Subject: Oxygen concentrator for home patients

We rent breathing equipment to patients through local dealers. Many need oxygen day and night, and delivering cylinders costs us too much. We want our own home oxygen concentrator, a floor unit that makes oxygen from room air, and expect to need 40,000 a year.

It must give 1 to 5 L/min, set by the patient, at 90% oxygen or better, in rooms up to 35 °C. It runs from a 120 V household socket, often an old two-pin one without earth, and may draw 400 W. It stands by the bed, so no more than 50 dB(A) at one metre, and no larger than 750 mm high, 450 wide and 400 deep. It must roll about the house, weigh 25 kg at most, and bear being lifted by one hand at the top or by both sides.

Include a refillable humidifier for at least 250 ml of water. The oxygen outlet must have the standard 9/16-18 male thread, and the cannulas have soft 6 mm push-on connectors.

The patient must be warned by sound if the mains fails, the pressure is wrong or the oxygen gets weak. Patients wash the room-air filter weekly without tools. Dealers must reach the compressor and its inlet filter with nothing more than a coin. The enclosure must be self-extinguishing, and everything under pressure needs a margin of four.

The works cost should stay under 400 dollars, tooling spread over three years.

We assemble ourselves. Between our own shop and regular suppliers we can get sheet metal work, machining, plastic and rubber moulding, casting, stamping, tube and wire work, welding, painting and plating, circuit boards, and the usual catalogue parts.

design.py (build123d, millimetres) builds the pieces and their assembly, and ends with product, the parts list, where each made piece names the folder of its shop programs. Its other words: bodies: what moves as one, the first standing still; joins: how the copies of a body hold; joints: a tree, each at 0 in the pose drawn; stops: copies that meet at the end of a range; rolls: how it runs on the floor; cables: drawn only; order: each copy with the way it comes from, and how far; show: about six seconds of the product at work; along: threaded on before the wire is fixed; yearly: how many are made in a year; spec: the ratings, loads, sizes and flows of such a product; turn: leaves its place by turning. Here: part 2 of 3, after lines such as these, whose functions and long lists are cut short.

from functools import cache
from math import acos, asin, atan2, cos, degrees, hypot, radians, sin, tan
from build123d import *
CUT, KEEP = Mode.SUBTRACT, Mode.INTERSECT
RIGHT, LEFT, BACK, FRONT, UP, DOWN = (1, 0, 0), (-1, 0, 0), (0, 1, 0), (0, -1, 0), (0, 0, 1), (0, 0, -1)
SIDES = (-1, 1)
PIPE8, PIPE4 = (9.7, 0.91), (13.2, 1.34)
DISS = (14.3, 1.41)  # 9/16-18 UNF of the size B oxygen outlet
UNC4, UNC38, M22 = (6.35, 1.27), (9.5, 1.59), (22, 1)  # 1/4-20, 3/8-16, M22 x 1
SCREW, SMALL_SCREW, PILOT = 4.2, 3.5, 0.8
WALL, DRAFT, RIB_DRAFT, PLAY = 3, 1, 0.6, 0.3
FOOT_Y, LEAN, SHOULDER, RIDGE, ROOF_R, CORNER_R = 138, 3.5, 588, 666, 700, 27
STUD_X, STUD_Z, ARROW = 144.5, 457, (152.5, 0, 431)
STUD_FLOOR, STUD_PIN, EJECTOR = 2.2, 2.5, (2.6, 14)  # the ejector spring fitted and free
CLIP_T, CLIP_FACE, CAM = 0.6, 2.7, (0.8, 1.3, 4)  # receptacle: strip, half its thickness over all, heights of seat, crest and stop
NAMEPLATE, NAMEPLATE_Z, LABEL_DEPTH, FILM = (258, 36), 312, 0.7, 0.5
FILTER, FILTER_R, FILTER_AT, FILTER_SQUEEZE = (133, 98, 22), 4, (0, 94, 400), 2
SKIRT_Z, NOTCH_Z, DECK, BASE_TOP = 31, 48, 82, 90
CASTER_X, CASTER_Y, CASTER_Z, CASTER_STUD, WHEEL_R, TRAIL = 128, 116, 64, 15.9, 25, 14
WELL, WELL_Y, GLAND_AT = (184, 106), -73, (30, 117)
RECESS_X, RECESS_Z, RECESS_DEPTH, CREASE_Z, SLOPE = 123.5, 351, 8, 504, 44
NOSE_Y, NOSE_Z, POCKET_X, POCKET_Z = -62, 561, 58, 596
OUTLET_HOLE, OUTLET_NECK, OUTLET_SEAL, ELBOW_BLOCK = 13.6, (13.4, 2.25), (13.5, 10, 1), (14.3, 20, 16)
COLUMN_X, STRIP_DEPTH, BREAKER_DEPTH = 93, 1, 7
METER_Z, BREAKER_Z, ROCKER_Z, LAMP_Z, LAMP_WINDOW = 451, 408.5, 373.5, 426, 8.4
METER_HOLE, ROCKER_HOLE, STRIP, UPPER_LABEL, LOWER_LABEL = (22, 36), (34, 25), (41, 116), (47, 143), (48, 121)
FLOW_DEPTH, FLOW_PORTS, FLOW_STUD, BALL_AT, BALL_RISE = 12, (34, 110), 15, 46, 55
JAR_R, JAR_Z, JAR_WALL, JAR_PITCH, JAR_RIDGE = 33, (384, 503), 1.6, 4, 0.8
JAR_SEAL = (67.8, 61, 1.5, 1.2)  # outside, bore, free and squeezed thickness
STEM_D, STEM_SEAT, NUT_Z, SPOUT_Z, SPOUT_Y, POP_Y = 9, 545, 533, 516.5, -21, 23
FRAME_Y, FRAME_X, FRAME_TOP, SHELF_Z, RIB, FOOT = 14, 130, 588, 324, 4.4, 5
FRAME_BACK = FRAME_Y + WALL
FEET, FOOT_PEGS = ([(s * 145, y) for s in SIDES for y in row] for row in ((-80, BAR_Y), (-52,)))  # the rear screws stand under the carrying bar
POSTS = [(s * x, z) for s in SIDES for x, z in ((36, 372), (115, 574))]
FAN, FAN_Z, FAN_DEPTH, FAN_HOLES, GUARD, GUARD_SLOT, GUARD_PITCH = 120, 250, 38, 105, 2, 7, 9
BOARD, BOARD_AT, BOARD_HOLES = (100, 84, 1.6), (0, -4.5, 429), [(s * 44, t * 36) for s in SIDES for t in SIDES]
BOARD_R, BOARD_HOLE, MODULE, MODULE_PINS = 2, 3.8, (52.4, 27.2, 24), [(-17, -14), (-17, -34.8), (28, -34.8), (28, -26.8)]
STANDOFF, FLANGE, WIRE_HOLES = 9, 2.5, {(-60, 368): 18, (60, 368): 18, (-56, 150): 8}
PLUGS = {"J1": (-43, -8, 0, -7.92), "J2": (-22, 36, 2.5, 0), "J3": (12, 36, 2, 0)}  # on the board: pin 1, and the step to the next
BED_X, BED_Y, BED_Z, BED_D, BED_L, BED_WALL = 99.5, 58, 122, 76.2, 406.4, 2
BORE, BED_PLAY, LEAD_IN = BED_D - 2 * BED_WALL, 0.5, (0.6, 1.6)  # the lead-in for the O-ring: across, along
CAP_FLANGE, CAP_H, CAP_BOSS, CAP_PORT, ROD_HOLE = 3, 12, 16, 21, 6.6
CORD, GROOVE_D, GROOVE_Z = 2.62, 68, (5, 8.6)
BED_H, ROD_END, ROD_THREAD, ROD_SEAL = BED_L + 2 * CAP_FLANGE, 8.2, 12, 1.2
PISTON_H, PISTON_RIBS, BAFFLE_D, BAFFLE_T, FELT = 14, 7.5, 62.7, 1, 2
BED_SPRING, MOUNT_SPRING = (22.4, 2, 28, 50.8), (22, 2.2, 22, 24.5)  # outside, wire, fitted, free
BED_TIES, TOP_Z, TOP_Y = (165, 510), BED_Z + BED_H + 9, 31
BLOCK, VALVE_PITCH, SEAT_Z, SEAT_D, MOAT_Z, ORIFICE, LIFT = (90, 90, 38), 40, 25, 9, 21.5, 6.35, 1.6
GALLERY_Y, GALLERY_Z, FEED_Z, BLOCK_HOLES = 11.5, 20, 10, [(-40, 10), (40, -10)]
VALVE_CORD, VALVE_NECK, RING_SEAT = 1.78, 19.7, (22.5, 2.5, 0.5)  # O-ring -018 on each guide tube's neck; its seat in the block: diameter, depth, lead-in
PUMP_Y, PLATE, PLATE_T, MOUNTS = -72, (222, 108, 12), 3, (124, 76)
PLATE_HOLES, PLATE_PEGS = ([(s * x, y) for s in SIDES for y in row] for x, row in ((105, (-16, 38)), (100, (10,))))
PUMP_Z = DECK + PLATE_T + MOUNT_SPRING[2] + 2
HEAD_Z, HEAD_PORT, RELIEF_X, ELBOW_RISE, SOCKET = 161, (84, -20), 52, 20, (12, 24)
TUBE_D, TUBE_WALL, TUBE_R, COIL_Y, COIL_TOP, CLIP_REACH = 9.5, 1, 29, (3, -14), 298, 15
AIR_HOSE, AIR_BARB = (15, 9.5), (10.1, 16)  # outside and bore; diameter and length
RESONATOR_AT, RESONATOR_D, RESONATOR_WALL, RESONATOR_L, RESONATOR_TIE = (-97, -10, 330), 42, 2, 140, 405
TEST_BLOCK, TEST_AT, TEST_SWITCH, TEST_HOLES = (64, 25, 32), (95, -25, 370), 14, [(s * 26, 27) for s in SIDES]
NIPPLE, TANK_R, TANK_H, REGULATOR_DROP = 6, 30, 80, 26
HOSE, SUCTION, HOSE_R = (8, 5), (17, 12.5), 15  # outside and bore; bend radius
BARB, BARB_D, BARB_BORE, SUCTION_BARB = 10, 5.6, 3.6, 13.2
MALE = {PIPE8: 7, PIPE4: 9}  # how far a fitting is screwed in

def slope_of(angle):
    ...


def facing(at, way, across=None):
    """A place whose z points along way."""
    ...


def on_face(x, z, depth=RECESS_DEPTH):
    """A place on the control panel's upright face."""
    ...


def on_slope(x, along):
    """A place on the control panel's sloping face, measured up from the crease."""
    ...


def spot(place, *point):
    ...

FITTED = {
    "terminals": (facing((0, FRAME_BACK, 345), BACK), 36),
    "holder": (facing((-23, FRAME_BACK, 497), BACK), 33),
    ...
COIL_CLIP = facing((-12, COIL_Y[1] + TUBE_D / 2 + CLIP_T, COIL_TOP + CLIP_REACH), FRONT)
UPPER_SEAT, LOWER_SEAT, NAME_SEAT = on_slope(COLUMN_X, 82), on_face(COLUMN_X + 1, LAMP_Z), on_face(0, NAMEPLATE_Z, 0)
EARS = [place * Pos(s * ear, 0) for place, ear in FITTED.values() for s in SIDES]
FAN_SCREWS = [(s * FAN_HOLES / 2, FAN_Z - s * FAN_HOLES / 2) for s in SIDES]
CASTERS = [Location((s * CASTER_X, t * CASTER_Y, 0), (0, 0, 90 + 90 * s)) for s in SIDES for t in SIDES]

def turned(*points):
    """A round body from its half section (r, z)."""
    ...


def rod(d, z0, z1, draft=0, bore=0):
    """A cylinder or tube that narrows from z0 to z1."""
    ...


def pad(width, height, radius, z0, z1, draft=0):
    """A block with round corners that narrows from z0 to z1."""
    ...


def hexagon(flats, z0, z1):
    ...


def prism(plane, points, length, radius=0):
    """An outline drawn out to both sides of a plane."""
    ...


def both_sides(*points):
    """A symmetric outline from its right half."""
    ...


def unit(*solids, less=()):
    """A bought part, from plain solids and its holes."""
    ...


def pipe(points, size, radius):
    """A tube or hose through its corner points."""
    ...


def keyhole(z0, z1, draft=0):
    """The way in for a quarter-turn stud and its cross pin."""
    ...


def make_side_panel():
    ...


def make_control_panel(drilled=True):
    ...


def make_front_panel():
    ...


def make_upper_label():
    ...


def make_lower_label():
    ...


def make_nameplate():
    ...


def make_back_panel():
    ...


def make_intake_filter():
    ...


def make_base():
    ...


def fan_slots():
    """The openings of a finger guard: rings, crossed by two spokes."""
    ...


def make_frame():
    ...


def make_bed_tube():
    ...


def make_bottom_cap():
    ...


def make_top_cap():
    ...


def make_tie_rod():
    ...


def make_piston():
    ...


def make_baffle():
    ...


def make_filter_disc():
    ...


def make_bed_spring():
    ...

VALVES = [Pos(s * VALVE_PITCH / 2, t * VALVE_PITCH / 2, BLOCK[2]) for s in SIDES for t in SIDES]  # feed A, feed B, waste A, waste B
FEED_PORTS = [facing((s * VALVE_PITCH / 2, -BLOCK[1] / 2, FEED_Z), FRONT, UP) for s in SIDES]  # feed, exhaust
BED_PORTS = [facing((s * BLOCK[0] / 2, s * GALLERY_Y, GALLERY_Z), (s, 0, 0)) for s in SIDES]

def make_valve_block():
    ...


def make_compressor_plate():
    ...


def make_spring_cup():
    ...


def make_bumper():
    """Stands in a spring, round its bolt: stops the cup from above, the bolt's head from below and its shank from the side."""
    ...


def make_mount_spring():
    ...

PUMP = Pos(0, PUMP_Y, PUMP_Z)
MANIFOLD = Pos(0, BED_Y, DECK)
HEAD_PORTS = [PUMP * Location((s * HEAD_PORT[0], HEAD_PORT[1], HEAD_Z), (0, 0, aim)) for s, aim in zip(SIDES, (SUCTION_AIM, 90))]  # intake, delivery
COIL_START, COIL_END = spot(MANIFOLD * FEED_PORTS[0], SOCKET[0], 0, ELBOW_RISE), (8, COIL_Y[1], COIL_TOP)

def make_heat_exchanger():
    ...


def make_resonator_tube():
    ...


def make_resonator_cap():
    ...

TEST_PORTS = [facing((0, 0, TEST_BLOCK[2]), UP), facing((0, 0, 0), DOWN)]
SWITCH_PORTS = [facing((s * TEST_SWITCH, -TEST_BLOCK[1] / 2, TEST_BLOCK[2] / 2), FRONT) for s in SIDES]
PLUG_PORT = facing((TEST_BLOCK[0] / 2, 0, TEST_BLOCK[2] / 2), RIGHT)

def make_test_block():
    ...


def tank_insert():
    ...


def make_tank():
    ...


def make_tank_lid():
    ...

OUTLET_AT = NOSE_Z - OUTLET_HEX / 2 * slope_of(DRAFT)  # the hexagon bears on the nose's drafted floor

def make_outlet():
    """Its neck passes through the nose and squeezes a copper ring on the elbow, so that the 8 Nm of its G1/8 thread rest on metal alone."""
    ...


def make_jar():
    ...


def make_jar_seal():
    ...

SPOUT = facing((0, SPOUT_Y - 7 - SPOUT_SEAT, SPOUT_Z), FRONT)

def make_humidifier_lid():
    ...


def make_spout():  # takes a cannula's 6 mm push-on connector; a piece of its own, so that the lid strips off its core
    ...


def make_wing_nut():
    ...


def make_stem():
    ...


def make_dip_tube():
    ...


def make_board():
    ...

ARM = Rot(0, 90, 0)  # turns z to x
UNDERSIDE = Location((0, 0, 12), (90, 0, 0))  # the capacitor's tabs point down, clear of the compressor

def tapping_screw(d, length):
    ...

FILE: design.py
def nut(thread, flats, height):
    return unit(hexagon(flats, 0, height), less=[rod(thread[0], 0, height)])


def tabs(z, pitch, count=2):
    """A row of 6.3 mm push-on terminals."""
    return [Pos((k - (count - 1) / 2) * pitch, 0) * pad(0.8, 6.3, 0, z, z + (8 if z > 0 else -8)) for k in range(count)]

def flanged(name, width, *solids, less=()):
    ear = FITTED[name][1]
    return unit(pad(2 * ear + 8, width, 3, 0, FLANGE), *solids, less=[*less, *(Pos(s * ear, 0) * rod(3.8, 0, FLANGE) for s in SIDES)])


def fitting(thread, rise, arms, d, bore, barb=BARB):
    """A brass elbow or tee on a male pipe thread, with barbs or compression nuts for that diameter."""
    size, ends = thread[0] + 1.7, [Location((0, 0, rise), (0, 90, 0)) * Rot(a, 0, 0) for a in arms]
    arm = hexagon(16, 0, SOCKET[1]) if d == TUBE_D else rod(d, 0, size / 2 + barb)
    ways = [rod(bore, 0, 30), *[rod(d, *SOCKET)] * (d == TUBE_D)]
    return unit(rod(thread[0], -MALE[thread], 0), pad(size, size, 1, 0, rise + size / 2), *(end * arm for end in ends),
                less=[rod(bore, -MALE[thread], rise + bore / 2), *(end * way for end in ends for way in ways)])


def inline(d, half):
    """A filter or check valve between two barbs."""
    return unit(rod(d, -half, half), rod(BARB_D, -half - BARB, half + BARB), less=[rod(BARB_BORE, -30, 30)])


def cable_tie(r, reach, half):
    """A tie round a tube and through two slots in a wall whose far face is reach away."""
    angle = atan2(-reach, half) + acos(r / hypot(reach, half))
    x, y = r * cos(angle), r * sin(angle)
    with BuildPart() as tie:
        with BuildSketch():
            with BuildLine():
                ThreePointArc((-x, y), (0, r), (x, y))
                Polyline((x, y), (half, -reach), (-half, -reach), (-x, y))
            inside = make_face()
            offset(amount=1.2)
            add(inside, mode=CUT)
        extrude(amount=2.4, both=True)
        add(Pos(0, r + 2.5) * pad(6, 4, 0, -3.5, 3.5))
    return tie.part


def hose_tie(d):
    return unit(rod(d + 2, -1.25, 1.25, bore=d), Pos(d / 2 + 1.8, 0) * pad(3, 4, 0, -2, 2))


def ear_clamp(d):
    return unit(rod(d + 2 * CLIP_T, -3.5, 3.5), Pos(d / 2 + 1.5, 0) * pad(3, 4.2, 0, -3.5, 3.5), less=[rod(d, -4, 4), Pos(d / 2 + 1.5, 0) * pad(1.8, 3, 0, -4, 4)])


def coil_clip():
    tube = Pos(0, -CLIP_REACH, TUBE_D / 2 + CLIP_T) * ARM
    return unit(tube * rod(TUBE_D + 2 * CLIP_T, -4.5, 4.5), Pos(0, -4.5) * pad(9, CLIP_REACH + 4, 0, 0, 2 * CLIP_T), less=[tube * rod(TUBE_D, -5, 5), rod(3.8, 0, 2)])


def quarter_turn_stud():
    head, pin = EJECTOR[0], FRAME_X - STUD_X - CLIP_FACE - CAM[0] - STUD_PIN / 2
    return unit(rod(15, head, head + 2.5), rod(6, head, pin - 2), Pos(0, 0, pin) * Rot(90, 0, 0) * rod(STUD_PIN, -5.5, 5.5), less=[pad(11, 1.4, 0, head + 1, head + 3)])


def receptacle():
    """Clips over the cheek's edge and into its hole. A right turn draws each end of the pin up a ramp, over a crest and into a seat before a stop."""
    inner, (seat, crest, stop), r = CLIP_FACE - CLIP_T, (-CLIP_FACE - h for h in CAM), STUD_PIN / 2
    clip = prism(Plane.XZ, [(-16.7, CLIP_FACE), (9, CLIP_FACE), (9, inner), (-16.1, inner), (-16.1, -inner), (9, -inner), (9, -CLIP_FACE), (-16.7, -CLIP_FACE)], 16)
    cam = Pos(0, 4.2) * prism(Plane.XZ, [(-5.2, -CLIP_FACE), (-1.6, crest), (-0.6, seat), (r, seat), (r, stop), (3, stop), (3, -CLIP_FACE)], 4.6)
    return unit(clip, rod(12.7, inner, inner - 0.5), cam, Rot(0, 0, 180) * cam, less=[keyhole(0, stop), rod(11.6, 0, CLIP_FACE)])


def compressor():
    axis, port = Pos(0, 0, 56) * ARM, HEAD_PORT
    solids = [axis * rod(100, -40, 40), *(Pos(0, s * port[1], HEAD_Z - 13) * ARM * rod(18, -50, 50) for s in SIDES)]
    holes = [Pos(0, port[1], HEAD_Z - 13) * ARM * rod(8, -port[0], port[0])]
    for s in SIDES:
        solids += [axis * rod(104, s * 36, s * 99), Pos(s * 66, 0) * pad(60, 72, 12, 70, HEAD_Z - 24), Pos(s * 66, 0) * pad(66, 80, 10, HEAD_Z - 24, HEAD_Z, 6)]
        solids += [Pos(s * MOUNTS[0] / 2, t * MOUNTS[1] / 2) * pad(26, 22, 3, 0, 24) for t in SIDES]
        holes += [Pos(s * MOUNTS[0] / 2, t * MOUNTS[1] / 2) * rod(6, 0, 14) for t in SIDES]
        holes += [axis * rod(92, s * 93, s * 99, bore=36), Pos(s * port[0], port[1], HEAD_Z) * rod(PIPE4[0], 0, -17)]
    return unit(*solids, *(Pos(0, 10) * tab for tab in tabs(104, 10, 4)), less=[*holes, Pos(RELIEF_X, port[1], HEAD_Z) * rod(PIPE4[0], 0, -17)])


def fan_frame():
    housing = unit(pad(FAN, FAN, 6, 0, FAN_DEPTH), less=[rod(FAN - 6, 0, FAN_DEPTH), *(place * rod(4.5, 0, FAN_DEPTH) for place in GridLocations(FAN_HOLES, FAN_HOLES, 2, 2))])
    return unit(housing, rod(56, 0, 5), rod(8, 5, 25), *(Rot(0, 0, a) * pad(FAN - 2, 5, 0, 0, 3) for a in (45, 135)), *(Pos(38, 52) * tab for tab in tabs(FAN_DEPTH, 8)))


def fan_guard():
    holes = [place * rod(4.5, 0, GUARD) for place in GridLocations(FAN_HOLES, FAN_HOLES, 2, 2)]
    return unit(rod(FAN - 2, 0, GUARD), *(Rot(0, 0, a) * pad(1.31 * FAN, 9, 4, 0, GUARD) for a in (45, 135)), less=[extrude(fan_slots(), GUARD), *holes])


def fan_rotor():
    blades = [Rot(0, 0, 72 * k) * Pos(0, 0, 21) * Rot(35, 0, 0) * Pos(40, 0) * pad(30, 38, 5, -0.7, 0.7) for k in range(5)]
    return unit(rod(56, 5.1, 36), *blades, less=[rod(8.1, 0, 25.1)]) & rod(FAN - 9, 0, FAN_DEPTH)


def flowmeter():
    """Lies on the slope with its origin at the crease; the needle throttles the inlet, and the ball rides in the bore."""
    inlet, outlet = (Pos(0, along) for along in FLOW_PORTS)
    end, bore = -FLOW_DEPTH - FLOW_STUD, facing((0, 0, -4), BACK)
    ticks = [Pos(7 - k % 2, BALL_AT + k * BALL_RISE / 11) * pad(6 - 2 * (k % 2), 0.5, 0, 1.3, 2) for k in range(12)]
    return unit(Pos(0, 66) * pad(26, 118, 1, 0.05, 1.6), Pos(0, 71) * pad(20, 92, 1, -FLOW_DEPTH, 0.1),
                inlet * rod(13, 1, 5), *(port * rod(DISS[0], end, -FLOW_DEPTH) for port in (inlet, outlet)),
                less=[*ticks, inlet * rod(5, -8, 5), inlet * rod(7, -8, 0.5), inlet * rod(3, end, 0), outlet * rod(4, end, -2), bore * rod(3, FLOW_PORTS[0], FLOW_PORTS[1]),
                      bore * rod(4.6, BALL_AT - 1.32, BALL_AT + BALL_RISE + 1.32), *(port * rod(PIPE8[0], end, end + 8) for port in (inlet, outlet))])


def flow_knob():
    return unit(turned((0, 7), (9.5, 7), (9, 24), (7.5, 25.5), (0, 25.5)), rod(5, -7, 7), rod(6.6, -2, -0.5))


def snap_in(hole, bezel, depth, *solids, less=()):
    barbs = [prism(Plane.XZ, both_sides((hole[0] / 2 + 0.7, STRIP_DEPTH - WALL - 0.05), (hole[0] / 2 - 0.1, -8)), 8)]
    return unit(pad(*bezel, 1.5, 0, 2, 20), pad(*hole, 0, 0, -depth), *barbs, *solids, less=less)


def caster_hood():
    hood = Pos(TRAIL, 0, WHEEL_R) * Rot(90, 0, 0)
    return unit(hood * rod(44, -5, 5), rod(22, WHEEL_R + 27, CASTER_Z - 3.1), Pos(4, 0) * pad(26, 10, 2, WHEEL_R, WHEEL_R + 28),
                less=[hood * rod(8.1, -6, 6), rod(8.1, CASTER_Z - 20.1, CASTER_Z)])


def caster_wheel():
    with BuildPart() as wheel:
        add([rod(2 * WHEEL_R, s * 5.1, s * 20) for s in SIDES])
        fillet(wheel.edges().filter_by(GeomType.CIRCLE), 3)
        add(rod(8, -6, 6))
    return wheel.part

# ---------------------------------------------------------------- where things stand

def bed_places():
    """Bottom and top of each bed; x points to the cap's port."""
    twist = degrees(asin(GALLERY_Y / CAP_PORT))
    bottoms = [Location((s * BED_X, BED_Y, BED_Z), (0, 0, twist + 90 - 90 * s)) for s in SIDES]
    return bottoms, [facing((s * BED_X, BED_Y, BED_Z + BED_H), DOWN, (-s, 0, 0)) for s in SIDES]


BOTTOMS, TOPS = bed_places()
FILL = (CAP_BOSS + BAFFLE_T + PISTON_H, CAP_H + BED_SPRING[2] + PISTON_RIBS)  # the pistons' faces, from each end
FLIP = Rot(180, 0, 0)
TEST, BOTTLE, FLOWMETER = Pos(TEST_AT), Pos(0, NOSE_Y), on_slope(-COLUMN_X, 0)
TANK, REGULATOR = TEST * Pos(0, 0, TEST_BLOCK[2] + NIPPLE), TEST * Pos(0, 0, -REGULATOR_DROP)
FLOW_STUDS = [FLOWMETER * Pos(0, along, -FLOW_DEPTH - FLOW_STUD) * FLIP for along in FLOW_PORTS]
CHECK_VALVE, PRODUCT_FILTER = Pos(spot(FLOW_STUDS[1], 48, 0, 9)) * ARM, Pos(-COLUMN_X, -48, 425)
OUTLET_ELBOW, PLUG = Pos(0, NOSE_Y, OUTLET_AT + OUTLET_NECK[1] + OUTLET_SEAL[2]), facing((-10, 157, 8), LEFT, UP)
CONTROLS = [on_face(-COLUMN_X, z) * Pos(0, 0, -depth) for z, depth in ((METER_Z, STRIP_DEPTH), (ROCKER_Z, STRIP_DEPTH), (BREAKER_Z, BREAKER_DEPTH))]
LAMP, FAN_PLACE = LOWER_SEAT * Pos(0, 0, -LABEL_DEPTH) * Rot(LEAN, 0, 0), facing((0, FRAME_BACK, FAN_Z), BACK)
COILS = [MANIFOLD * place * Rot(0, 0, 180 * (place.position.Y < 0)) for place in VALVES]
MOUNT_PLACES = [PUMP * place for place in GridLocations(*MOUNTS, 2, 2)]
BED_HOSE = [(BED_X - CAP_PORT, 7, 0), (BED_X - CAP_PORT, TOP_Y, 0), (23, TOP_Y, 0)]
BED_HOSES = [Location((0, BED_Y, TOP_Z), (a, b, 0)) for a in (0, 180) for b in (0, 180)]
ELBOW_BACK, SENSOR_WAY = ELBOW_BLOCK[1] - ELBOW_BLOCK[0] / 2, Pos(0, 0, 14) * ARM
SENSOR = FITTED["sensor"][0] * SENSOR_WAY
OUTLET_WAY = spot(OUTLET_ELBOW, 0, ELBOW_BACK + 0.5, 11.5)
HOSES = {
    "Product hose": [(0, BED_Y + TOP_Y, TOP_Z + 7), (0, BED_Y + TOP_Y, 575), (TEST_AT[0], 35, 575), (*TEST_AT[:2], 538), spot(TANK, 0, 0, TANK_H + 15)],
    "Regulator hose": [spot(REGULATOR, -27, 0, 0), spot(REGULATOR, -44, 0, 0), spot(SENSOR, 0, 0, 48), spot(SENSOR, 0, 0, 31)],
    "Sensor hose": [spot(SENSOR, 0, 0, -31), spot(SENSOR, 0, 0, -47), (-COLUMN_X, -48, REGULATOR.position.Z), spot(PRODUCT_FILTER, 0, 0, -7)],
    "Flowmeter hose": [spot(PRODUCT_FILTER, 0, 0, 7), (-COLUMN_X, -48, 455), spot(FLOW_STUDS[0], 0, 0, 34), spot(FLOW_STUDS[0], 0, 0, 7)],
    "Check hose": [spot(FLOW_STUDS[1], 7, 0, 9), spot(CHECK_VALVE, 0, 0, -5)],
    "Outlet hose": [spot(CHECK_VALVE, 0, 0, 5), spot(CHECK_VALVE, 0, 0, 24), (0, CHECK_VALVE.position.Y, OUTLET_WAY[2]), OUTLET_WAY],
}
SUCTION_HOSE = [spot(HEAD_PORTS[0], 9, 0, 12), (*RESONATOR_AT[:2], HEAD_PORTS[0].position.Z + 12), (*RESONATOR_AT[:2], RESONATOR_AT[2] - 4)]
DELIVERY_START, UNION = spot(HEAD_PORTS[1], 8.5, 0, ELBOW_RISE), facing(COIL_END, RIGHT)
DELIVERY_HOSE = [DELIVERY_START, (DELIVERY_START[0], COIL_END[1], DELIVERY_START[2]), spot(UNION, 0, 0, 34), spot(UNION, 0, 0, 11)]
BED_LINE = [(0, 0, 8), (0, 0, spot(BOTTOMS[1], CAP_PORT, 0)[0] - BLOCK[0] / 2 - 8.5)]
STUDS = [facing((s * STUD_X, 0, STUD_Z), (s, 0, 0)) for s in SIDES]


def ends(points):
    """The places of a hose's two ties."""
    return [Plane(a, z_dir=Vector(b) - a).location * Pos(0, 0, 4) for a, b in (points[:2], points[:-3:-1])]


if __name__ == "__main__":
    side, stud, stud_clip = make_side_panel(), quarter_turn_stud(), receptacle()
    stud_washer = Pos(0, 0, -STUD_FLOOR) * unit(rod(12, 0, -0.8, bore=5.9), less=[Pos(4, 0) * pad(6, 0.6, 0, 0, -1)])
    ejector = turned((6, 0), (7, 0), (4.05, EJECTOR[0]), (3.05, EJECTOR[0]))
    screw, long_screw, block_screw, small_screw = (tapping_screw(*size) for size in ((SCREW, 16), (SCREW, 50), (SCREW, 38), (SMALL_SCREW, 13)))
    stem, hood, wheel = unit(rod(24, CASTER_Z - 3, CASTER_Z), rod(8, CASTER_Z - 20, CASTER_Z), rod(UNC38[0], CASTER_Z, CASTER_Z + CASTER_STUD)), caster_hood(), caster_wheel()
    caster_nut, caster_washer, rod_seal = nut(UNC38, 14.3, 8.3), rod(20, 0, 2, bore=10.5), rod(13.2, 0, ROD_SEAL, bore=7)
    rod_nut = unit(hexagon(11.1, 0, 5.6), Pos(0, 0, 6.6) * Sphere(5.3), less=[rod(UNC4[0], -1, 9)])
    tube, bottom_cap, top_cap, tie_rod = make_bed_tube(), make_bottom_cap(), make_top_cap(), make_tie_rod()
    piston, baffle, felt, bed_spring = make_piston(), make_baffle(), make_filter_disc(), make_bed_spring()
    o_ring, zeolite = Torus((GROOVE_D + BORE) / 4, CORD / 2), rod(BORE - 0.8, FILL[0] + FELT, BED_H - FILL[1] - FELT, bore=UNC4[0] + 0.5)
    air_elbow, bed_tee = fitting(PIPE4, ELBOW_RISE, [0], AIR_BARB[0], 7, AIR_BARB[1]), fitting(PIPE8, 9, [0, 180], BARB_D, BARB_BORE)
    air_barb = unit(rod(PIPE4[0], -MALE[PIPE4], 0), hexagon(15, 0, 7), rod(AIR_BARB[0], 7, 7 + AIR_BARB[1]), less=[rod(7, -MALE[PIPE4], 30)])
    union = unit(hexagon(16, -SOCKET[0], 10), rod(AIR_BARB[0], 10, 10 + AIR_BARB[1]), less=[rod(7, 0, 30), rod(TUBE_D, -SOCKET[0], 0)])
    line, hose_clamp = pipe(BED_LINE, AIR_HOSE, 0), ear_clamp(AIR_HOSE[0])
    solenoid = unit(rod(M22[0], -8, -RING_SEAT[1]), rod(VALVE_NECK, -RING_SEAT[1], 0), hexagon(25.4, 0, 6), rod(13, 6, 48), pad(32, 36, 2, 9, 42),
                    rod(18, 44, 50), *(Pos(0, 13) * tab for tab in tabs(42, 22)), less=[rod(10.1, -8, 20 + LIFT)])
    valve_ring = Pos(0, 0, -RING_SEAT[1] / 2) * Torus((VALVE_NECK + RING_SEAT[0]) / 4, VALVE_CORD / 2)
    plunger = unit(rod(10, SEAT_Z - BLOCK[2], 20), rod(11, SEAT_Z - BLOCK[2], SEAT_Z - BLOCK[2] + 2))
    muffler = unit(fitting(PIPE4, 16, [0], SUCTION[1], 7), Pos(0, 0, 16) * ARM * rod(26, 16, 66), less=[Pos(0, 0, 16) * ARM * rod(7, 0, 66)])
    cup, mount_spring, bumper = make_spring_cup(), make_mount_spring(), make_bumper()
    mount_bolt = unit(rod(6, 0, 11), rod(8, 0, -32), rod(22, -32, -35), less=[hexagon(4, -35, -31)])
    end_cap, bed_tie, small_tie, large_tie, bed_hose = make_resonator_cap(), cable_tie(BED_D / 2, BED_Y - FRAME_Y, 20), hose_tie(HOSE[0]), hose_tie(SUCTION[0]), pipe(BED_HOSE, HOSE, HOSE_R)
    nipple = unit(rod(PIPE8[0], -6, NIPPLE + 6), hexagon(11, 0, NIPPLE), less=[rod(5, -6, 12)])
    barb = unit(rod(PIPE8[0], -7, 0), hexagon(11, 0, 6), rod(BARB_D, 6, 6 + BARB), less=[rod(BARB_BORE, -7, 20)])
    switch = unit(rod(PIPE8[0], -6, 0), hexagon(19, 0, 8), rod(19, 8, 30), *tabs(30, 10), less=[rod(3, -6, 2)])
    regulator = unit(rod(16, 0, 20), ARM * rod(16, -20, 0), Rot(90, 0, 0) * unit(rod(32, -14, 18), hexagon(28, 18, 30), rod(24, 30, 58, 2)),
                     less=[rod(PIPE8[0], 12, 20), ARM * rod(PIPE8[0], -20, -12), rod(4, -2, 13), ARM * rod(4, -13, 0)])
    run = [Pos(0, 0, 10) * Rot(90, 0, 0) * rod(d, -22 - BARB, 22 + BARB) for d in (BARB_D, BARB_BORE)]
    equaliser = flanged("equaliser", 24, pad(20, 44, 1, 0, 22), pad(28, 28, 2, 24, 52), rod(12, 20, 25), run[0], *tabs(52, 12), less=[run[1]])
    product_tee = unit(pad(44, 12, 1, -6, 6), ARM * rod(BARB_D, -22 - BARB, 22 + BARB), rod(BARB_D, 0, 6 + BARB), less=[ARM * rod(BARB_BORE, -40, 40), rod(BARB_BORE, 0, 30)])
    sensor = flanged("sensor", 18, pad(60, 18, 2, 0, 22), SENSOR_WAY * rod(BARB_D, -30 - BARB, 30 + BARB), *tabs(22, 6, 3), less=[SENSOR_WAY * rod(BARB_BORE, -40, 40)])
    outlet_elbow = unit(Pos(0, ELBOW_BACK - ELBOW_BLOCK[1] / 2) * pad(*ELBOW_BLOCK[:2], 3, 0, ELBOW_BLOCK[2]), Pos(0, 0, 11.5) * Rot(-90, 0, 0) * rod(BARB_D, 0, ELBOW_BACK + BARB),
                        less=[rod(PIPE8[0], 0, 9.5), rod(4.5, 0, 13.5), Pos(0, 0, 11.5) * Rot(-90, 0, 0) * rod(BARB_BORE, 0, 30)])
    flow_nut = nut(DISS, 19, 4)
    assembly = Compound(children=[
        Location() * make_base(),  # Base-1
        *[Rot(0, 0, a) * side for a in (180, 0)],  # Side panel
        *[place * stud for place in STUDS],  # Quarter-turn stud
        *[place * ejector for place in STUDS],  # Stud ejector
        *[place * stud_washer for place in STUDS],  # Stud washer
        *[place * Pos(0, 0, FRAME_X - STUD_X) * stud_clip for place in STUDS],  # Stud receptacle
        Location() * make_control_panel(),  # Control panel-1
        Location() * make_front_panel(),  # Front panel-1
        Location() * make_back_panel(),  # Back panel-1
        UPPER_SEAT * Pos(0, 0, -LABEL_DEPTH) * make_upper_label(),  # Upper label-1
        LOWER_SEAT * Pos(0, 0, -LABEL_DEPTH) * make_lower_label(),  # Lower label-1
        NAME_SEAT * Pos(0, 0, -LABEL_DEPTH) * make_nameplate(),  # Nameplate-1
        facing(FILTER_AT, BACK) * make_intake_filter(),  # Intake filter-1
        Location() * make_frame(),  # Frame-1
        *[place * stem for place in CASTERS],  # Caster stem
        *[place * hood for place in CASTERS],  # Caster hood
        *[place * Location((TRAIL, 0, WHEEL_R), (90, 0, 0)) * wheel for place in CASTERS],  # Caster wheel
        *[place * Pos(0, 0, CASTER_Z + WALL) * caster_washer for place in CASTERS],  # Caster washer
        *[place * Pos(0, 0, CASTER_Z + WALL + 2) * caster_nut for place in CASTERS],  # Caster nut
        *[Pos(x, y, DECK + FOOT - (FRAME_BACK - y - 4) * slope_of(RIB_DRAFT)) * screw for x, y in FEET],  # Screw
        *[Pos(x, PUMP_Y + y, DECK - WALL) * FLIP * screw for x, y in PLATE_HOLES],  # Screw
        *[facing((x, WALL, z), BACK) * screw for x, z in POSTS],  # Screw
        *[MANIFOLD * Pos(x, y, BLOCK[2]) * long_screw for x, y in BLOCK_HOLES],  # Long screw
        *[facing((x, FRAME_BACK + FAN_DEPTH + GUARD, z), BACK) * long_screw for x, z in FAN_SCREWS],  # Long screw
        *[TEST * facing((x, -TEST_BLOCK[1] / 2, z), FRONT) * block_screw for x, z in TEST_HOLES],  # Block screw
        *[ear * Pos(0, 0, FLANGE) * small_screw for ear in EARS],  # Small screw
        *[facing(BOARD_AT, BACK) * Pos(x, y, BOARD[2]) * small_screw for x, y in BOARD_HOLES],  # Small screw
        COIL_CLIP * Pos(0, 0, 2 * CLIP_T) * small_screw,  # Small screw
        *[place * Pos(0, 0, CAP_FLANGE) * tube for place in BOTTOMS],  # Bed tube
        *[place * bottom_cap for place in BOTTOMS],  # Bottom cap
        *[place * top_cap for place in TOPS],  # Top cap
        *[place * Pos(0, 0, sum(GROOVE_Z) / 2) * o_ring for place in BOTTOMS + TOPS],  # O-ring
        *[place * tie_rod for place in BOTTOMS],  # Tie rod
        *[place * FLIP * rod_seal for place in BOTTOMS + TOPS],  # Rod seal
        *[place * FLIP * Pos(0, 0, ROD_SEAL) * rod_nut for place in BOTTOMS + TOPS],  # Rod nut
        *[place * Pos(0, 0, CAP_BOSS) * baffle for place in BOTTOMS],  # Baffle
        *[place * Pos(0, 0, face) * FLIP * piston for face, places in zip(FILL, (BOTTOMS, TOPS)) for place in places],  # Piston
        *[place * Pos(0, 0, face) * felt for face, places in zip(FILL, (BOTTOMS, TOPS)) for place in places],  # Filter disc
        *[place * zeolite for place in BOTTOMS],  # Zeolite
        *[place * Pos(0, 0, CAP_H) * bed_spring for place in TOPS],  # Bed spring
        *[facing(spot(place, CAP_PORT, 0), UP, BACK) * bed_tee for place in TOPS],  # Bed tee
        *[facing(spot(place, CAP_PORT, 0), DOWN, (-s, 0, 0)) * air_elbow for s, place in zip(SIDES, BOTTOMS)],  # Air elbow
        HEAD_PORTS[1] * air_elbow,  # Air elbow
        MANIFOLD * FEED_PORTS[0] * fitting(PIPE4, ELBOW_RISE, [0], TUBE_D, 7),  # Tube elbow-1
        *[Pos(s * BED_X, BED_Y, z) * bed_tie for s in SIDES for z in BED_TIES],  # Bed tie
        MANIFOLD * make_valve_block(),  # Valve block-1
        *[place * solenoid for place in COILS[:2]],  # Feed solenoid
        *[place * solenoid for place in COILS[2:]],  # Waste solenoid
        *[MANIFOLD * place * plunger for place in VALVES[:2]],  # Feed plunger
        *[MANIFOLD * place * plunger for place in VALVES[2:]],  # Waste plunger
        *[MANIFOLD * place * valve_ring for place in VALVES],  # Valve O-ring
        *[MANIFOLD * place * air_barb for place in BED_PORTS],  # Air barb
        *[MANIFOLD * place * line for place in BED_PORTS],  # Bed line
        *[MANIFOLD * place * end * hose_clamp for place in BED_PORTS for end in ends(BED_LINE)],  # Hose clamp
        MANIFOLD * FEED_PORTS[1] * muffler,  # Muffler-1
        Location() * make_heat_exchanger(),  # Heat exchanger-1
        COIL_CLIP * coil_clip(),  # Coil clip-1
        UNION * union,  # Tube connector-1
        Location() * pipe(DELIVERY_HOSE, AIR_HOSE, 2 * AIR_HOSE[0]),  # Delivery hose-1
        *[end * hose_clamp for end in ends(DELIVERY_HOSE)],  # Hose clamp
        Pos(0, PUMP_Y, DECK) * make_compressor_plate(),  # Compressor plate-1
        PUMP * compressor(),  # Compressor-1
        *[place * cup for place in MOUNT_PLACES],  # Spring cup
        *[place * Pos(0, 0, -2 - MOUNT_SPRING[2]) * mount_spring for place in MOUNT_PLACES],  # Mount spring
        *[place * mount_bolt for place in MOUNT_PLACES],  # Mount bolt
        *[place * Pos(0, 0, DECK - PUMP_Z) * bumper for place in MOUNT_PLACES],  # Bumper
        PUMP * Pos(RELIEF_X, HEAD_PORT[1], HEAD_Z) * unit(rod(PIPE4[0], -MALE[PIPE4], 0), hexagon(15, 0, 6), rod(13, 6, 26), less=[rod(5, -MALE[PIPE4], 4)]),  # Relief valve-1
        HEAD_PORTS[0] * fitting(PIPE4, 12, [0], SUCTION_BARB, 8),  # Suction elbow-1
        Location() * pipe(SUCTION_HOSE, SUCTION, 20),  # Suction hose-1
        *[place * large_tie for place in ends(SUCTION_HOSE)],  # Suction tie
        Pos(RESONATOR_AT) * make_resonator_tube(),  # Resonator tube-1
        *[Pos(RESONATOR_AT) * place * end_cap for place in (Location(), Pos(0, 0, RESONATOR_L) * FLIP)],  # Resonator cap
        Location((*RESONATOR_AT[:2], RESONATOR_TIE), (0, 0, 180)) * cable_tie(RESONATOR_D / 2, FRAME_BACK - RESONATOR_AT[1], 12),  # Resonator tie-1
        Pos(RESONATOR_AT) * Pos(0, 0, RESONATOR_L + 7) * unit(rod(40, 0, 36), less=[rod(SUCTION_BARB - 0.2, 0, 8), rod(26, 8, 33)]),  # Inlet filter-1
        FAN_PLACE * fan_frame(),  # Fan-1
        FAN_PLACE * fan_rotor(),  # Fan rotor-1
        FAN_PLACE * Pos(0, 0, FAN_DEPTH) * fan_guard(),  # Fan guard-1
        FITTED["equaliser"][0] * equaliser,  # Equalising valve-1
        Pos(0, BED_Y + TOP_Y, TOP_Z) * product_tee,  # Product tee-1
        *[place * bed_hose for place in BED_HOSES],  # Bed hose
        TEST * make_test_block(),  # Test block-1
        *[TEST * place * nipple for place in TEST_PORTS],  # Nipple

        TEST * PLUG_PORT * unit(rod(PIPE8[0], -6, 0), hexagon(7, 0, 4)),  # Test plug-1
        TEST * SWITCH_PORTS[0] * switch,  # Low pressure switch-1
        TEST * SWITCH_PORTS[1] * switch,  # High pressure switch-1
        TANK * make_tank(),  # Tank-1
        TANK * tank_insert(),  # Tank insert-1
        TANK * Pos(0, 0, TANK_H) * make_tank_lid(),  # Tank lid-1
        REGULATOR * regulator,  # Regulator-1
        *[place * barb for place in (REGULATOR * facing((-20, 0, 0), LEFT), FLOW_STUDS[0])],  # Hose barb
        FITTED["sensor"][0] * sensor,  # Oxygen sensor-1
        PRODUCT_FILTER * inline(26, 6),  # Product filter-1
        FLOWMETER * flowmeter(),  # Flowmeter-1
        FLOWMETER * Pos(0, FLOW_PORTS[0]) * flow_knob(),  # Flow knob-1
        FLOWMETER * Pos(0, BALL_AT, -4) * Sphere(2),  # Flow ball-1
        *[FLOWMETER * Pos(0, along, -FLOW_DEPTH - WALL) * FLIP * flow_nut for along in FLOW_PORTS],  # Flowmeter nut
        FLOW_STUDS[1] * fitting(PIPE8, 9, [0], BARB_D, BARB_BORE),  # Barb elbow-1
        CHECK_VALVE * inline(16, 4),  # Check valve-1
        Location() * pipe(HOSES["Product hose"], HOSE, HOSE_R),  # Product hose-1
        Location() * pipe(HOSES["Regulator hose"], HOSE, HOSE_R),  # Regulator hose-1
        Location() * pipe(HOSES["Sensor hose"], HOSE, HOSE_R),  # Sensor hose-1
        Location() * pipe(HOSES["Flowmeter hose"], HOSE, HOSE_R),  # Flowmeter hose-1
        Location() * pipe(HOSES["Check hose"], HOSE, HOSE_R),  # Check hose-1
        Location() * pipe(HOSES["Outlet hose"], HOSE, HOSE_R),  # Outlet hose-1
        *[place * end * small_tie for place in BED_HOSES for end in ends(BED_HOSE)],  # Hose tie
        *[end * small_tie for points in HOSES.values() for end in ends(points)],  # Hose tie
        OUTLET_ELBOW * outlet_elbow,  # Outlet elbow-1
        OUTLET_ELBOW * rod(OUTLET_SEAL[0], -OUTLET_SEAL[2], 0, bore=OUTLET_SEAL[1]),  # Outlet seal-1
        BOTTLE * Pos(0, 0, OUTLET_AT) * make_outlet(),  # Outlet-1
        BOTTLE * Location((0, 0, NUT_Z), (0, 0, -45)) * make_wing_nut(),  # Wing nut-1
        BOTTLE * Pos(0, 0, STEM_SEAT) * make_stem(),  # Stem-1
        BOTTLE * make_humidifier_lid(),  # Humidifier lid-1
        BOTTLE * SPOUT * make_spout(),  # Spout-1
        BOTTLE * Pos(0, POP_Y, JAR_Z[1] + 21) * unit(rod(6.3, -4, 0), rod(7.2, -2.05, -5, 15), rod(13, 0, 7), less=[rod(3, -5, 3)]),  # Pop-off valve-1
        BOTTLE * Pos(0, 0, JAR_Z[0] + 12) * make_dip_tube(),  # Dip tube-1
        BOTTLE * Pos(0, 0, JAR_Z[0] + 12) * unit(rod(18, -7, 0), rod(7.25, 0, 7), less=[rod(4, -5, 7), Pos(0, 0, -3.5) * ARM * rod(3, -9, 9)]),  # Diffuser-1
        BOTTLE * Pos(0, 0, JAR_Z[1] - JAR_SEAL[2]) * make_jar_seal(),  # Jar seal-1
        BOTTLE * make_jar(),  # Jar-1
        CONTROLS[0] * snap_in(METER_HOLE, (26, 40), 28, *tabs(-28, 12), less=[pad(6, 26, 0.5, 1.4, 3)]),  # Hour meter-1
        CONTROLS[1] * snap_in(ROCKER_HOLE, (38, 29), 22, *(Pos(0, s * 7) * tab for s in SIDES for tab in tabs(-22, 12, 3)), less=[pad(31.2, 23, 0, -8, 3), Pos(0, 0, -1) * ARM * rod(3.1, -16.6, 16.6)]),  # Switch-1
        CONTROLS[1] * Pos(0, 0, -1) * Rot(-10, 0, 0) * unit(prism(Plane.YZ, both_sides((9, -5.5), (10.5, 5.5), (0, 4.5)), 31), ARM * rod(3, -16.5, 16.5)),  # Rocker-1
        CONTROLS[2] * unit(rod(UNC38[0], -WALL, 4), rod(6, 4, 8), pad(14, 28, 1, -WALL, -34), *tabs(-34, 8)),  # Breaker-1
        CONTROLS[2] * nut(UNC38, 12, 2.5),  # Breaker nut-1
        LAMP * unit(rod(7.5, 0.25, 1.8, 20), rod(5.9, -14, 0.3), rod(6.7, -2.6, -6, 8), *(Pos(s * 1.3, 0) * rod(0.8, -14, -20) for s in SIDES)),  # Lamp-1
        facing(BOARD_AT, BACK) * make_board(),  # Board-1
        facing(BOARD_AT, BACK) * Pos(0, 0, BOARD[2]) * unit(Pos(MODULE_PINS[0]) * Pos(22.8, -10.4) * pad(*MODULE[:2], 1, 0, MODULE[2]), *(Pos(at) * rod(1, -3.5, 0) for at in MODULE_PINS)),  # Power module-1
        FITTED["terminals"][0] * flanged("terminals", 18, pad(60, 18, 1, 0, 12), *tabs(12, 14, 4)),  # Terminal block-1
        FITTED["holder"][0] * flanged("holder", 30, pad(56, 30, 1, 0, 16), *(Pos(0, s * 13.9) * pad(12, 2.2, 0, 0, 21.5) for s in SIDES), *tabs(16, 52.5), less=[pad(48.7, 26.7, 2, FLANGE, 20.1)]),  # Battery holder-1
        FITTED["holder"][0] * pad(48.5, 26.5, 2, FLANGE, FLANGE + 17.5),  # Battery-1
        FITTED["buzzer"][0] * flanged("buzzer", 24, rod(24, 0, 16), *tabs(16, 14), less=[rod(4, 13, 16)]),  # Buzzer-1
        FITTED["capacitor"][0] * flanged("capacitor", 38, pad(46, 38, 2, 0, 24), *(UNDERSIDE * tab for tab in tabs(19, 20))),  # Capacitor-1
        FITTED["cut-out"][0] * flanged("cut-out", 16, rod(16, 0, 12), *tabs(12, 9)),  # Temperature switch-1
        Pos(*GLAND_AT, DECK - WALL) * FLIP * unit(rod(16, -10, 0), hexagon(19, 0, 4), rod(19, 4, 22, 4), less=[rod(7, -10, 22)]),  # Cord gland-1
        Pos(*GLAND_AT, DECK) * nut((16, 1.5), 20, 5),  # Gland nut-1
        PLUG * unit(pad(16, 24, 4, 0, 28), rod(10, 0, -12, 6), *(Pos(0, s * 6.35) * pad(6.35, 1.5, 0, 28, 44) for s in SIDES)),  # Plug-1
    ])


def copies(name, *numbers):
    """Names of copies: the first so many, or from one number to another."""
    return [f"{name}-{k}" for k in range(numbers[0] if numbers[1:] else 1, numbers[-1] + 1)]


def one(*names):
    return [name + "-1" for name in names]


def piece(name, material, finish, *threads, **more):
    """Each thread: (diameter, pitch), male, from, to."""
    along = lambda end: list(end) if isinstance(end, tuple) else [0, 0, end]
    listed = [{"d": d, "pitch": pitch, "male": male, "from": along(a), "to": along(b)} for (d, pitch), male, a, b in threads]
    return {name: {"material": material, "finish": finish, **({"threads": listed} if listed else {}), **more}}


def made(name, *words):
    return piece(name, *words, folder=name.lower().replace(" ", "_"))


def bought(name, what, *words, **more):
    return piece(name, *words, bought=what, **more)


def put(names, way, travel, **more):
    return {"put": names if isinstance(names, list) else [names], "from": list(way), "travel": travel, **more}


def laid(names, how):
    return {"put": names, "in_place": how}


def group(name, *steps):
    return {"group": name, "steps": list(steps)}


def joint(name, kind, place, axis=UP, on="cabinet", **more):
    return {"name": name, "type": kind, "on": on, "moves": name, "at": spot(place, 0, 0), "axis": tuple((place * Pos(axis)).position - place.position), **more}


def flow(medium, bar, inlet, outlet, bore, **valves):
    return {"of": medium, "bar": bar, "in": inlet, "out": outlet, "bore": bore, **valves}


def bed_steps(k):
    """Seal and nut go under the elbow from the side, and the rod is screwed into them."""
    low, high, aside = k, k + 2, [[0, 0, -2], [0, -50 * SIDES[k - 1], 0]]
    return group(f"bed {k}", {"put": [f"Bottom cap-{k}"]}, put(f"O-ring-{low}", UP, 20), put(f"Air elbow-{k}", DOWN, 20),
                 *({"put": [f"{name}-{low}"], "path": aside} for name in ("Rod seal", "Rod nut")), put(f"Tie rod-{k}", UP, 40),
                 *(put(f"{name}-{low}", UP, 440) for name in ("Baffle", "Piston", "Filter disc", "Bed tube")), put(f"Zeolite-{k}", UP, 420),
                 put(f"Filter disc-{high}", UP, 80), put(f"Piston-{high}", UP, 80), put(f"Bed spring-{k}", UP, 60),
                 group(f"top {k}", {"put": [f"Top cap-{k}"]}, put(f"O-ring-{high}", DOWN, 20), put(f"Bed tee-{k}", UP, 20)), put(f"@top {k}", UP, 40),
                 put(f"Rod seal-{high}", UP, 20), put(f"Rod nut-{high}", UP, 20), put(f"Bed line-{k}", (-SIDES[k - 1], 0, 0), 60), laid([f"Hose clamp-{2 * k}"], "opened"))


def wire(colour, *points, d=2):
    ways = [tuple((Vector(b) - a).normalized()) for a, b in zip((points[0], *points), (*points[1:], points[-1]))]
    return {"d": d, "finish": colour + " rubber", "through": [["cabinet", point, way] for point, way in zip(points, ways)]}


def lead(place, x, z, y=0):
    """A terminal's tip, and a point in line with it."""
    return [spot(place, x, y, z), spot(place, x, y, z + (6 if z > 0 else -6))]


def pin(name, number):
    x, y, dx, dy = PLUGS[name]
    return lead(facing(BOARD_AT, BACK), x + (number - 1) * dx, BOARD[2] + 7, y + (number - 1) * dy)[::-1]


def pair(colours, place, pitch, z, route, targets, x=0, y=0):
    """Both leads of a part, side by side along a route."""
    return [wire(colour, *lead(place, x + s * pitch / 2, z, y), *((a + s, b, c + s) for a, b, c in route), *end) for s, colour, end in zip(SIDES, colours, targets)]


# Wiring
MAINS, LOW = ("brown", "blue"), ("red", "black")
LIVE, LIVE_2, NEUTRAL, NEUTRAL_2 = (lead(FITTED["terminals"][0], x, 20)[::-1] for x in (-21, -7, 7, 21))
LEFT_WAY = [(-70, -62, 380), (-68, -20, 368), (-60, 8, 368), (-57, 26, 368), (-40, 48, 368)]
RIGHT_WAY = [(70, -84, 368), (68, -50, 360), (67, -10, 361), (60, 8, 368), (57, 26, 368), (40, 42, 385)]
PUMP_WAY = [(-60, -25, 212), (-64, -8, 180), (-56, 4, 150), (-56, 28, 150), (-48, 62, 200), (-30, 68, 320)]
CORD_END, CORD_WAY = (*GLAND_AT, DECK + 14), [(30, 114, 190), (20, 76, 310)]
WIRING = [
    wire("black", spot(PLUG, 0, 0, -12), spot(PLUG, 0, 0, -30), (62, 150, 4), (52, 124, 8), (*GLAND_AT, 36), (*GLAND_AT, 60), CORD_END, d=7),
    wire("blue", CORD_END, *CORD_WAY, (-17, 62, 364), *LEFT_WAY[::-1], *lead(CONTROLS[1], 0, -30, 7)[::-1]),
    wire("blue", *lead(CONTROLS[1], 0, -30, -7), *LEFT_WAY, *NEUTRAL_2),
    wire("brown", CORD_END, *((x - 3, y, z) for x, y, z in CORD_WAY), (-20, 62, 364), *LEFT_WAY[::-1], *lead(CONTROLS[2], 4, -42)[::-1]),
    wire("brown", *lead(CONTROLS[2], -4, -42), *lead(CONTROLS[1], -12, -30, 7)[::-1]),
    wire("brown", *lead(CONTROLS[1], -12, -30, -7), *LEFT_WAY, *LIVE),
    wire("brown", *LIVE[::-1], *LIVE_2), wire("blue", *NEUTRAL[::-1], *NEUTRAL_2),  # links between the block's poles
    *pair(MAINS, CONTROLS[0], 12, -36, [(-72, -68, 435), *LEFT_WAY], (LIVE, NEUTRAL)),
    *pair(MAINS, FAN_PLACE, 8, FAN_DEPTH + 8, [(32, 70, 310)], (LIVE_2, NEUTRAL_2), 38, 52),
    *(wire(colour, *pin("J1", k)[::-1], (-40, 40, 420), *end) for k, colour, end in zip((1, 2), MAINS, (LIVE_2, NEUTRAL))),
    wire("brown", *lead(FITTED["cut-out"][0], 4.5, 20), (80, -20, 220), (60, -25, 215), (0, -26, 218), *PUMP_WAY, *LIVE_2),
    wire("brown", *lead(PUMP, 15, 112, 10), (30, -24, 240), *lead(FITTED["cut-out"][0], -4.5, 20)[::-1]),
    wire("blue", *lead(PUMP, 5, 112, 10), (-30, -28, 232), *PUMP_WAY, *NEUTRAL),
    *pair(("white", "white"), PUMP, 10, 112, [(-26, -29, 228), (-60, -26, 205), (-88, -14, 200)], [lead(FITTED["capacitor"][0] * UNDERSIDE, x, 27)[::-1] for x in (-10, 10)], -10, 10),
    *(w for k, coil in enumerate(COILS) for w in pair(LOW, coil, 22, 50,
        [(coil.position.X / 2, 66 + 3 * k, 186), (4 * k - 6, 72, 330), (4 * k - 12, 50, 392)], [pin("J2", 2 * k + i) for i in (1, 2)], y=13)),
    *pair(LOW, FITTED["equaliser"][0], 12, 60, [(6, 78, 500), (2, 40, 410)], [pin("J2", k) for k in (9, 10)]),
    wire("red", *lead(FITTED["holder"][0], -26.25, 24), (-46, 50, 400), *LEFT_WAY[::-1], *lead(CONTROLS[1], 12, -30, 7)[::-1]),
    wire("red", *lead(CONTROLS[1], 12, -30, -7), *LEFT_WAY, (0, 36, 388), *pin("J3", 1)),
    wire("black", *lead(FITTED["holder"][0], 26.25, 24), (14, 40, 410), *pin("J3", 2)),
    *pair(LOW, FITTED["buzzer"][0], 14, 24, [(26, 42, 420)], [pin("J3", k) for k in (3, 4)]),
    *(w for k, port in enumerate(SWITCH_PORTS) for w in pair(LOW, TEST * port, 10, 38, RIGHT_WAY, [pin("J3", 2 * k + i) for i in (5, 6)])),
    *pair(LOW, LAMP, 2.6, -20, [(74, -86, 405), *RIGHT_WAY], [pin("J3", k) for k in (9, 10)]),
    *(wire(colour, *lead(FITTED["sensor"][0], 6 * k - 6, 30), (40, -44, 342 + 2 * k), *RIGHT_WAY[1:], *pin("J3", 11 + k)) for k, colour in enumerate((*LOW, "white"))),
]

CASE, PANEL, BLACK, WHITE = "#d9d8d2 plastic", "#a9adb1 plastic", "black plastic", "white plastic"
ALU, BRASS, STEEL = "aluminium 6061-T6", "brass C360", "mild steel S235"
MALE8, MALE4 = ((thread, True, 0, -length) for thread, length in MALE.items())
FACE, SLANT = (0, -cos(radians(LEAN)), sin(radians(LEAN))), (0, -sin(radians(SLOPE)), cos(radians(SLOPE)))
BEHIND_FACE, BEHIND_SLANT = (tuple(-v for v in way) for way in (FACE, SLANT))
FASTENER = "quarter-turn fastener 6 mm: cross-pin stud, conical ejector 3 N/mm, clip-on cam receptacle"
CASTER = "twin-wheel swivel caster 50 mm, 3/8-16 x 5/8 stud"
OPERATORS = {"Feed": "solenoid valve operator 24 V 10 W, normally closed against 3 bar under the seat, with return spring",
             "Waste": "solenoid valve operator 24 V 6 W, normally closed, for 3 bar over the seat, with return spring"}
FAN_UNIT, FLOW_UNIT, SWITCH_UNIT = "fan 120 x 38, 120 V 14 W", "oxygen flowmeter 0 to 5.5 L/min with needle valve, calibrated on its slope", "three-pole rocker switch 250 V 16 A, snap-in"
VALVE_PARTS = {f"{kind.lower()} {bed}": (f"{kind} solenoid-{k}", f"{kind} plunger-{k}") for kind in OPERATORS for k, bed in enumerate("AB", 1)}
FLOW_THREADS = [(thread, male, (0, along, -FLOW_DEPTH - FLOW_STUD), (0, along, -FLOW_DEPTH - FLOW_STUD + length))
                for along in FLOW_PORTS for thread, male, length in ((DISS, True, FLOW_STUD), (PIPE8, False, 8))]
HOSE_ENDS = [("Bed hose-1", "Bed tee-2", "Product tee-1"), ("Bed hose-2", "Bed tee-1", "Product tee-1"),
             ("Bed hose-3", "Bed tee-2", "Equalising valve-1"), ("Bed hose-4", "Bed tee-1", "Equalising valve-1"),
             one("Product hose", "Product tee", "Tank lid"), one("Regulator hose", "Hose barb", "Oxygen sensor"), one("Sensor hose", "Oxygen sensor", "Product filter"),
             ("Flowmeter hose-1", "Product filter-1", "Hose barb-2"), one("Check hose", "Barb elbow", "Check valve"), one("Outlet hose", "Check valve", "Outlet elbow")]
AIR_ENDS = [*((f"Bed line-{k}", f"Air barb-{k}", f"Air elbow-{k}") for k in (1, 2)), ("Delivery hose-1", "Air elbow-3", "Tube connector-1")]

product = {
    "name": "Home oxygen concentrator",
    "yearly": 40000,
